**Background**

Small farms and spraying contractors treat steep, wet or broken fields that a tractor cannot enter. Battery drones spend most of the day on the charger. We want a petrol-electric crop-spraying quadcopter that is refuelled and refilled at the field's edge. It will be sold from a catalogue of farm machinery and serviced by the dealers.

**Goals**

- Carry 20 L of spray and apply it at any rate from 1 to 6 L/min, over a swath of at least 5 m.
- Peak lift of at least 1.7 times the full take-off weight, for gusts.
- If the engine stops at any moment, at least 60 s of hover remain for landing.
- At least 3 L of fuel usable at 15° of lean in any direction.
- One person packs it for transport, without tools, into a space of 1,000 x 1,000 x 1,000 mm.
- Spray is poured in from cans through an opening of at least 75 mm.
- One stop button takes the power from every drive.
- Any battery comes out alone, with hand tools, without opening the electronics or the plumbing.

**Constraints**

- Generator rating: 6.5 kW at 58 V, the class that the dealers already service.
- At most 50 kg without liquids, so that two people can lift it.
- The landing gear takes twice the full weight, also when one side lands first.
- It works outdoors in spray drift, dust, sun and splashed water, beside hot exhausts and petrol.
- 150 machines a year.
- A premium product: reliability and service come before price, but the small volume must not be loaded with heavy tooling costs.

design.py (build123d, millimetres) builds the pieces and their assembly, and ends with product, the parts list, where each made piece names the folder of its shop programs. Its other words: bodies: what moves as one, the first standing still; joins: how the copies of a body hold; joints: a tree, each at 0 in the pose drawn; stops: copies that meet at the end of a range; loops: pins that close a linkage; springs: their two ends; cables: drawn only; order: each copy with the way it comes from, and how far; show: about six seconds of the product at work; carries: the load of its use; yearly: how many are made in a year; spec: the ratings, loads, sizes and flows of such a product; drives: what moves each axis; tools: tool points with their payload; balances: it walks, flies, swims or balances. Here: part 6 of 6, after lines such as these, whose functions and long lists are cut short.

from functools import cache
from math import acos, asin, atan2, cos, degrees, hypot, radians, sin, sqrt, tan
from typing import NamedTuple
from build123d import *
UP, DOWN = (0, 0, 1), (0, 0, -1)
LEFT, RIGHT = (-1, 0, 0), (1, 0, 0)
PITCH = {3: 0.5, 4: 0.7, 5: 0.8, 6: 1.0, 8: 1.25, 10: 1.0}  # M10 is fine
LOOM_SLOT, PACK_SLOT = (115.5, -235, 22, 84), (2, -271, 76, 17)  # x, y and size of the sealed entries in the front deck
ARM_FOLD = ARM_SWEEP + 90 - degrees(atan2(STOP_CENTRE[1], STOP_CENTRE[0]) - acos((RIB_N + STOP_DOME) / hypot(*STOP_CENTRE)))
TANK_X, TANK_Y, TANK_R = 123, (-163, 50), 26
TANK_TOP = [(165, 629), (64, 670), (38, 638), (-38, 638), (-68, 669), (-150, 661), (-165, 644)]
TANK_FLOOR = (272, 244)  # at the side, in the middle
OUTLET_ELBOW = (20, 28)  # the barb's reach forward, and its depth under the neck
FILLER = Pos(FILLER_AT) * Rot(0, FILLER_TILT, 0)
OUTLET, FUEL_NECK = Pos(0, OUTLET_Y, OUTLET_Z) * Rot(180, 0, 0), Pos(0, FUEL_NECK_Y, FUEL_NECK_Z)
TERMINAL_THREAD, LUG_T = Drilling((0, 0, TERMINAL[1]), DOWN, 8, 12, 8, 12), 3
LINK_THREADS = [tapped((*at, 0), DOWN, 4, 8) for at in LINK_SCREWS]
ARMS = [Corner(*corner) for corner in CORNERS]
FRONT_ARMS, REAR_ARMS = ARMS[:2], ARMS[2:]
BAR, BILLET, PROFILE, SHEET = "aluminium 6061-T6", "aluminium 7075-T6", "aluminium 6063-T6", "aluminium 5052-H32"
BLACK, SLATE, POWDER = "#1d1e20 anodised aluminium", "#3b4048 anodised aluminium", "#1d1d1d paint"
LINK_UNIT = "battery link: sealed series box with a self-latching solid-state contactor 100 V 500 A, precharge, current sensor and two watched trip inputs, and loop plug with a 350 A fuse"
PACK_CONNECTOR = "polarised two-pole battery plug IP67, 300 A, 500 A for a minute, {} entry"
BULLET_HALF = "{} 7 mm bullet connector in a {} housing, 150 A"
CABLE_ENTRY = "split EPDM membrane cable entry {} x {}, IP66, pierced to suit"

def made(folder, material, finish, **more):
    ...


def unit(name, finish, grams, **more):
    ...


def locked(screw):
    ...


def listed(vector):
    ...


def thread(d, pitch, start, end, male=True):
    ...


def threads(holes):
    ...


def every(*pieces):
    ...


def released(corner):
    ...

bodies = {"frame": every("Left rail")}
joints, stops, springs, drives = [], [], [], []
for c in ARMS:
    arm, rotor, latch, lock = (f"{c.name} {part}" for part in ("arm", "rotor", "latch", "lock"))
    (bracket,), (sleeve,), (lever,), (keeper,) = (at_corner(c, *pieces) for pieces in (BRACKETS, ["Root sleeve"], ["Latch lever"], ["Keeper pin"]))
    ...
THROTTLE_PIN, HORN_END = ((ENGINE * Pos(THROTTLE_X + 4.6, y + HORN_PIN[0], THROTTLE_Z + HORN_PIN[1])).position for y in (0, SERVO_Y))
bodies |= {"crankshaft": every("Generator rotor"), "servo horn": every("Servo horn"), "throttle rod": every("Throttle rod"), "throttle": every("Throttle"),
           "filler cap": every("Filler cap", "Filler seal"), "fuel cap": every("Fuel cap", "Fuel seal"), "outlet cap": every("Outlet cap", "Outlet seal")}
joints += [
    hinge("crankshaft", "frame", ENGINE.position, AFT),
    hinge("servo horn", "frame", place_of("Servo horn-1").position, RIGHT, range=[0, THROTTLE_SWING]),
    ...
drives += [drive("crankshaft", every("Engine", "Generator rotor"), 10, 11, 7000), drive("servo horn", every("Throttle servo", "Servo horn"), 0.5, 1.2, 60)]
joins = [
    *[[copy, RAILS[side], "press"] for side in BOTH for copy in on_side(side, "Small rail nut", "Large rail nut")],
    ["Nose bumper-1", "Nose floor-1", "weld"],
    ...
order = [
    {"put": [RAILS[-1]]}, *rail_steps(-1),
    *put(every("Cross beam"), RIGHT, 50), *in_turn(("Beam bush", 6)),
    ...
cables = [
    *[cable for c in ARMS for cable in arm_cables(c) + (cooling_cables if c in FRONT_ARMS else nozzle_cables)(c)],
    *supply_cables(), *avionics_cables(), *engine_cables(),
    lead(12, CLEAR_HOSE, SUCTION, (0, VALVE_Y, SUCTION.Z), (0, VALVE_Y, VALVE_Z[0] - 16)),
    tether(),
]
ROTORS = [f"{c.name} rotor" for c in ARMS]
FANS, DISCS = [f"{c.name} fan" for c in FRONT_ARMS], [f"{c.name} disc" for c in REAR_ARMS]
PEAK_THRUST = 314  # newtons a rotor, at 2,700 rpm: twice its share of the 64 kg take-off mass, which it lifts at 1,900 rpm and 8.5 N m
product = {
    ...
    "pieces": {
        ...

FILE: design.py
        "Charge cap": unit("rubber sealing cap for a 14 mm socket", "black rubber", 1.7),
        "Battery pad": made("battery_pad", "acetal (POM)", "black plastic"),
        "Pack screw": locked("ISO7380 M4x12"),
        "Front pack plug": unit(PACK_CONNECTOR.format("side"), "black plastic", 50),
        "Rear pack plug": unit(PACK_CONNECTOR.format("end"), "black plastic", 50),
        "Link socket": unit(LINK_UNIT, "black plastic", 150, threads=threads(LINK_THREADS)),
        "Link plug": unit(LINK_UNIT, "#262626 plastic", 60),
        "Link screw": locked("ISO7380 M4x8"),
        "Lead edging": unit("rubber edge trim for 2 mm sheet, 78 mm long", "black rubber", 0.5),
        "Hose edging": unit("rubber edge trim for 2 mm sheet, 145 mm long", "black rubber", 1),
        "Front deck": made("front_deck", SHEET, BLACK),
        "Left entry": unit(CABLE_ENTRY.format(*LOOM_SLOT[2:]), "black rubber", 9),
        "Right entry": unit(CABLE_ENTRY.format(*LOOM_SLOT[2:]), "black rubber", 9),
        "Middle entry": unit(CABLE_ENTRY.format(*PACK_SLOT[2:]), "black rubber", 11),
        "Vent patch": unit("self-adhesive ePTFE vent 13 mm, IP67", "white plastic", 0.1),
        "Board standoff": {"bought": "STANDOFF M3x8"},
        "Power board": made("power_board", "FR4", "#151515 plastic"),
        "Board screw": locked("ISO7380 M3x8"),
        "Bus terminal": unit("solder-in board terminal M8, 500 A", "tin", 33, material="brass", threads=threads([TERMINAL_THREAD])),
        "Bus lug": unit("crimp ring lug M8 for 25 to 35 mm2, with boot", "tin", 15, material="copper"),
        "Terminal screw": locked("ISO7380 M8x12"),
        "Plus socket": unit(BULLET_HALF.format("solder-in female", "red"), "#c0281e plastic", 5),
        "Plus plug": unit(BULLET_HALF.format("male", "red"), "#c0281e plastic", 4),
        "Minus plug": unit(BULLET_HALF.format("solder-in male", "black"), "black plastic", 4),
        "Minus socket": unit(BULLET_HALF.format("female", "black"), "black plastic", 5),
        "Small plug": unit("XT30 connector, socket and plug, 15 A", "#e8b818 plastic", 2),
        "Flight controller": unit("flight controller with gyros and barometer, on a carrier with two supply inputs and current-limited ports, 12 V 5 W", "#202226 paint", 110),
        "Damping pad": made("damping_pad", "foam", "black rubber"),
        "RTK receiver": unit("dual-antenna RTK receiver 12 V 2 W", "black plastic", 55),
        "Radio": unit("control and video radio with antennas 12 V 6 W", "black plastic", 75),
        "Obstacle radar": unit("obstacle radar 77 GHz 12 V 3 W", "#8a8d90 plastic", 85),
        "Converter": unit("DC converter 58 V to 12 V 15 A with two fused outputs", "aluminium", 120),
        "Avionics supply": unit("fused DC converter 58 V to 12 V 5 A", "aluminium", 50),
        "Hood clip": made("hood_clip", SHEET, BLACK),
        "Clip nut": {"bought": "CLINCH M4"},
        "Deck screw": locked("ISO7380 M4x10"),
        "Hood gasket": made("hood_gasket", "foam", "black rubber"),  # closed-cell EPDM
        "Hood": made("hood", "ASA", "#b4b8b3 plastic"),
        "Hood washer": unit("EPDM sealing washer 4 x 9 x 1", "black rubber", 0.1),
        "Hood screw": locked("ISO7380 M4x8"),
        "Antenna": unit("helical RTK antenna with M8 stud", "#202020 plastic", 25, threads=[thread(8, PITCH[8], (0, 0, 0), (0, 0, -9))]),
        "Antenna nut": {"bought": "ISO4035 M8"},
    },
    "bodies": bodies,
    "joins": joins,
    "joints": joints,
    "stops": stops,
    "loops": [{"between": ["throttle rod", "throttle"], "at": listed(THROTTLE_PIN), "axis": listed(RIGHT)}],
    "springs": springs,
    "drives": drives,
    "tools": [{"on": "Spray tank-1", "at": [0, sum(TANK_Y) / 2, sum((TANK_FLOOR[1], TANK_TOP[0][1])) / 2], "payload_kg": 20}],
    "balances": True,
    "cables": cables,
    "order": order,
    "show": [
        {"move": {"crankshaft": 720, "servo horn": 70, **dict.fromkeys(FANS, 720), **dict.fromkeys(ROTORS, 180)}, "seconds": 0.8},
        {"move": {"crankshaft": 4320, **dict.fromkeys(FANS, 3600), **dict.fromkeys(ROTORS, 1260), **dict.fromkeys(DISCS, 3600)}, "seconds": 2.4, "steady": True},
        {"move": {"servo horn": 0, **dict.fromkeys(ROTORS, 1440)}, "seconds": 0.6},
        {"move": {name: angle for c in ARMS for name, angle in released(c).items()}, "seconds": 0.8},
        {"move": {f"{c.name} arm": ARM_FOLD for c in FRONT_ARMS}, "seconds": 1},
        {"move": {f"{c.name} arm": ARM_FOLD for c in REAR_ARMS}, "seconds": 1},
        {"move": {f"{c.name} {part}": 0 for c in ARMS for part in ("lock", "latch")}, "seconds": 0.4},
    ],
    "carries": [{"on": ["Spray tank-1"], "newtons": 216}],
    "spec": {
        "grams": 41400,
        "size": [None, None, 710],
        "volts": 58,
        "watts": 6500,
        "flows": [{"of": "water", "bar": 0.05, "in": listed((FILLER * Pos(0, 0, -8)).position), "out": listed((OUTLET * Pos(0, OUTLET_ELBOW[0] - 3, OUTLET_ELBOW[1])).position), "bore": 8}],
        "loads": [{"on": hub, "newtons": PEAK_THRUST, "way": listed(UP)} for hub in every("Propeller hub")],
    },
}
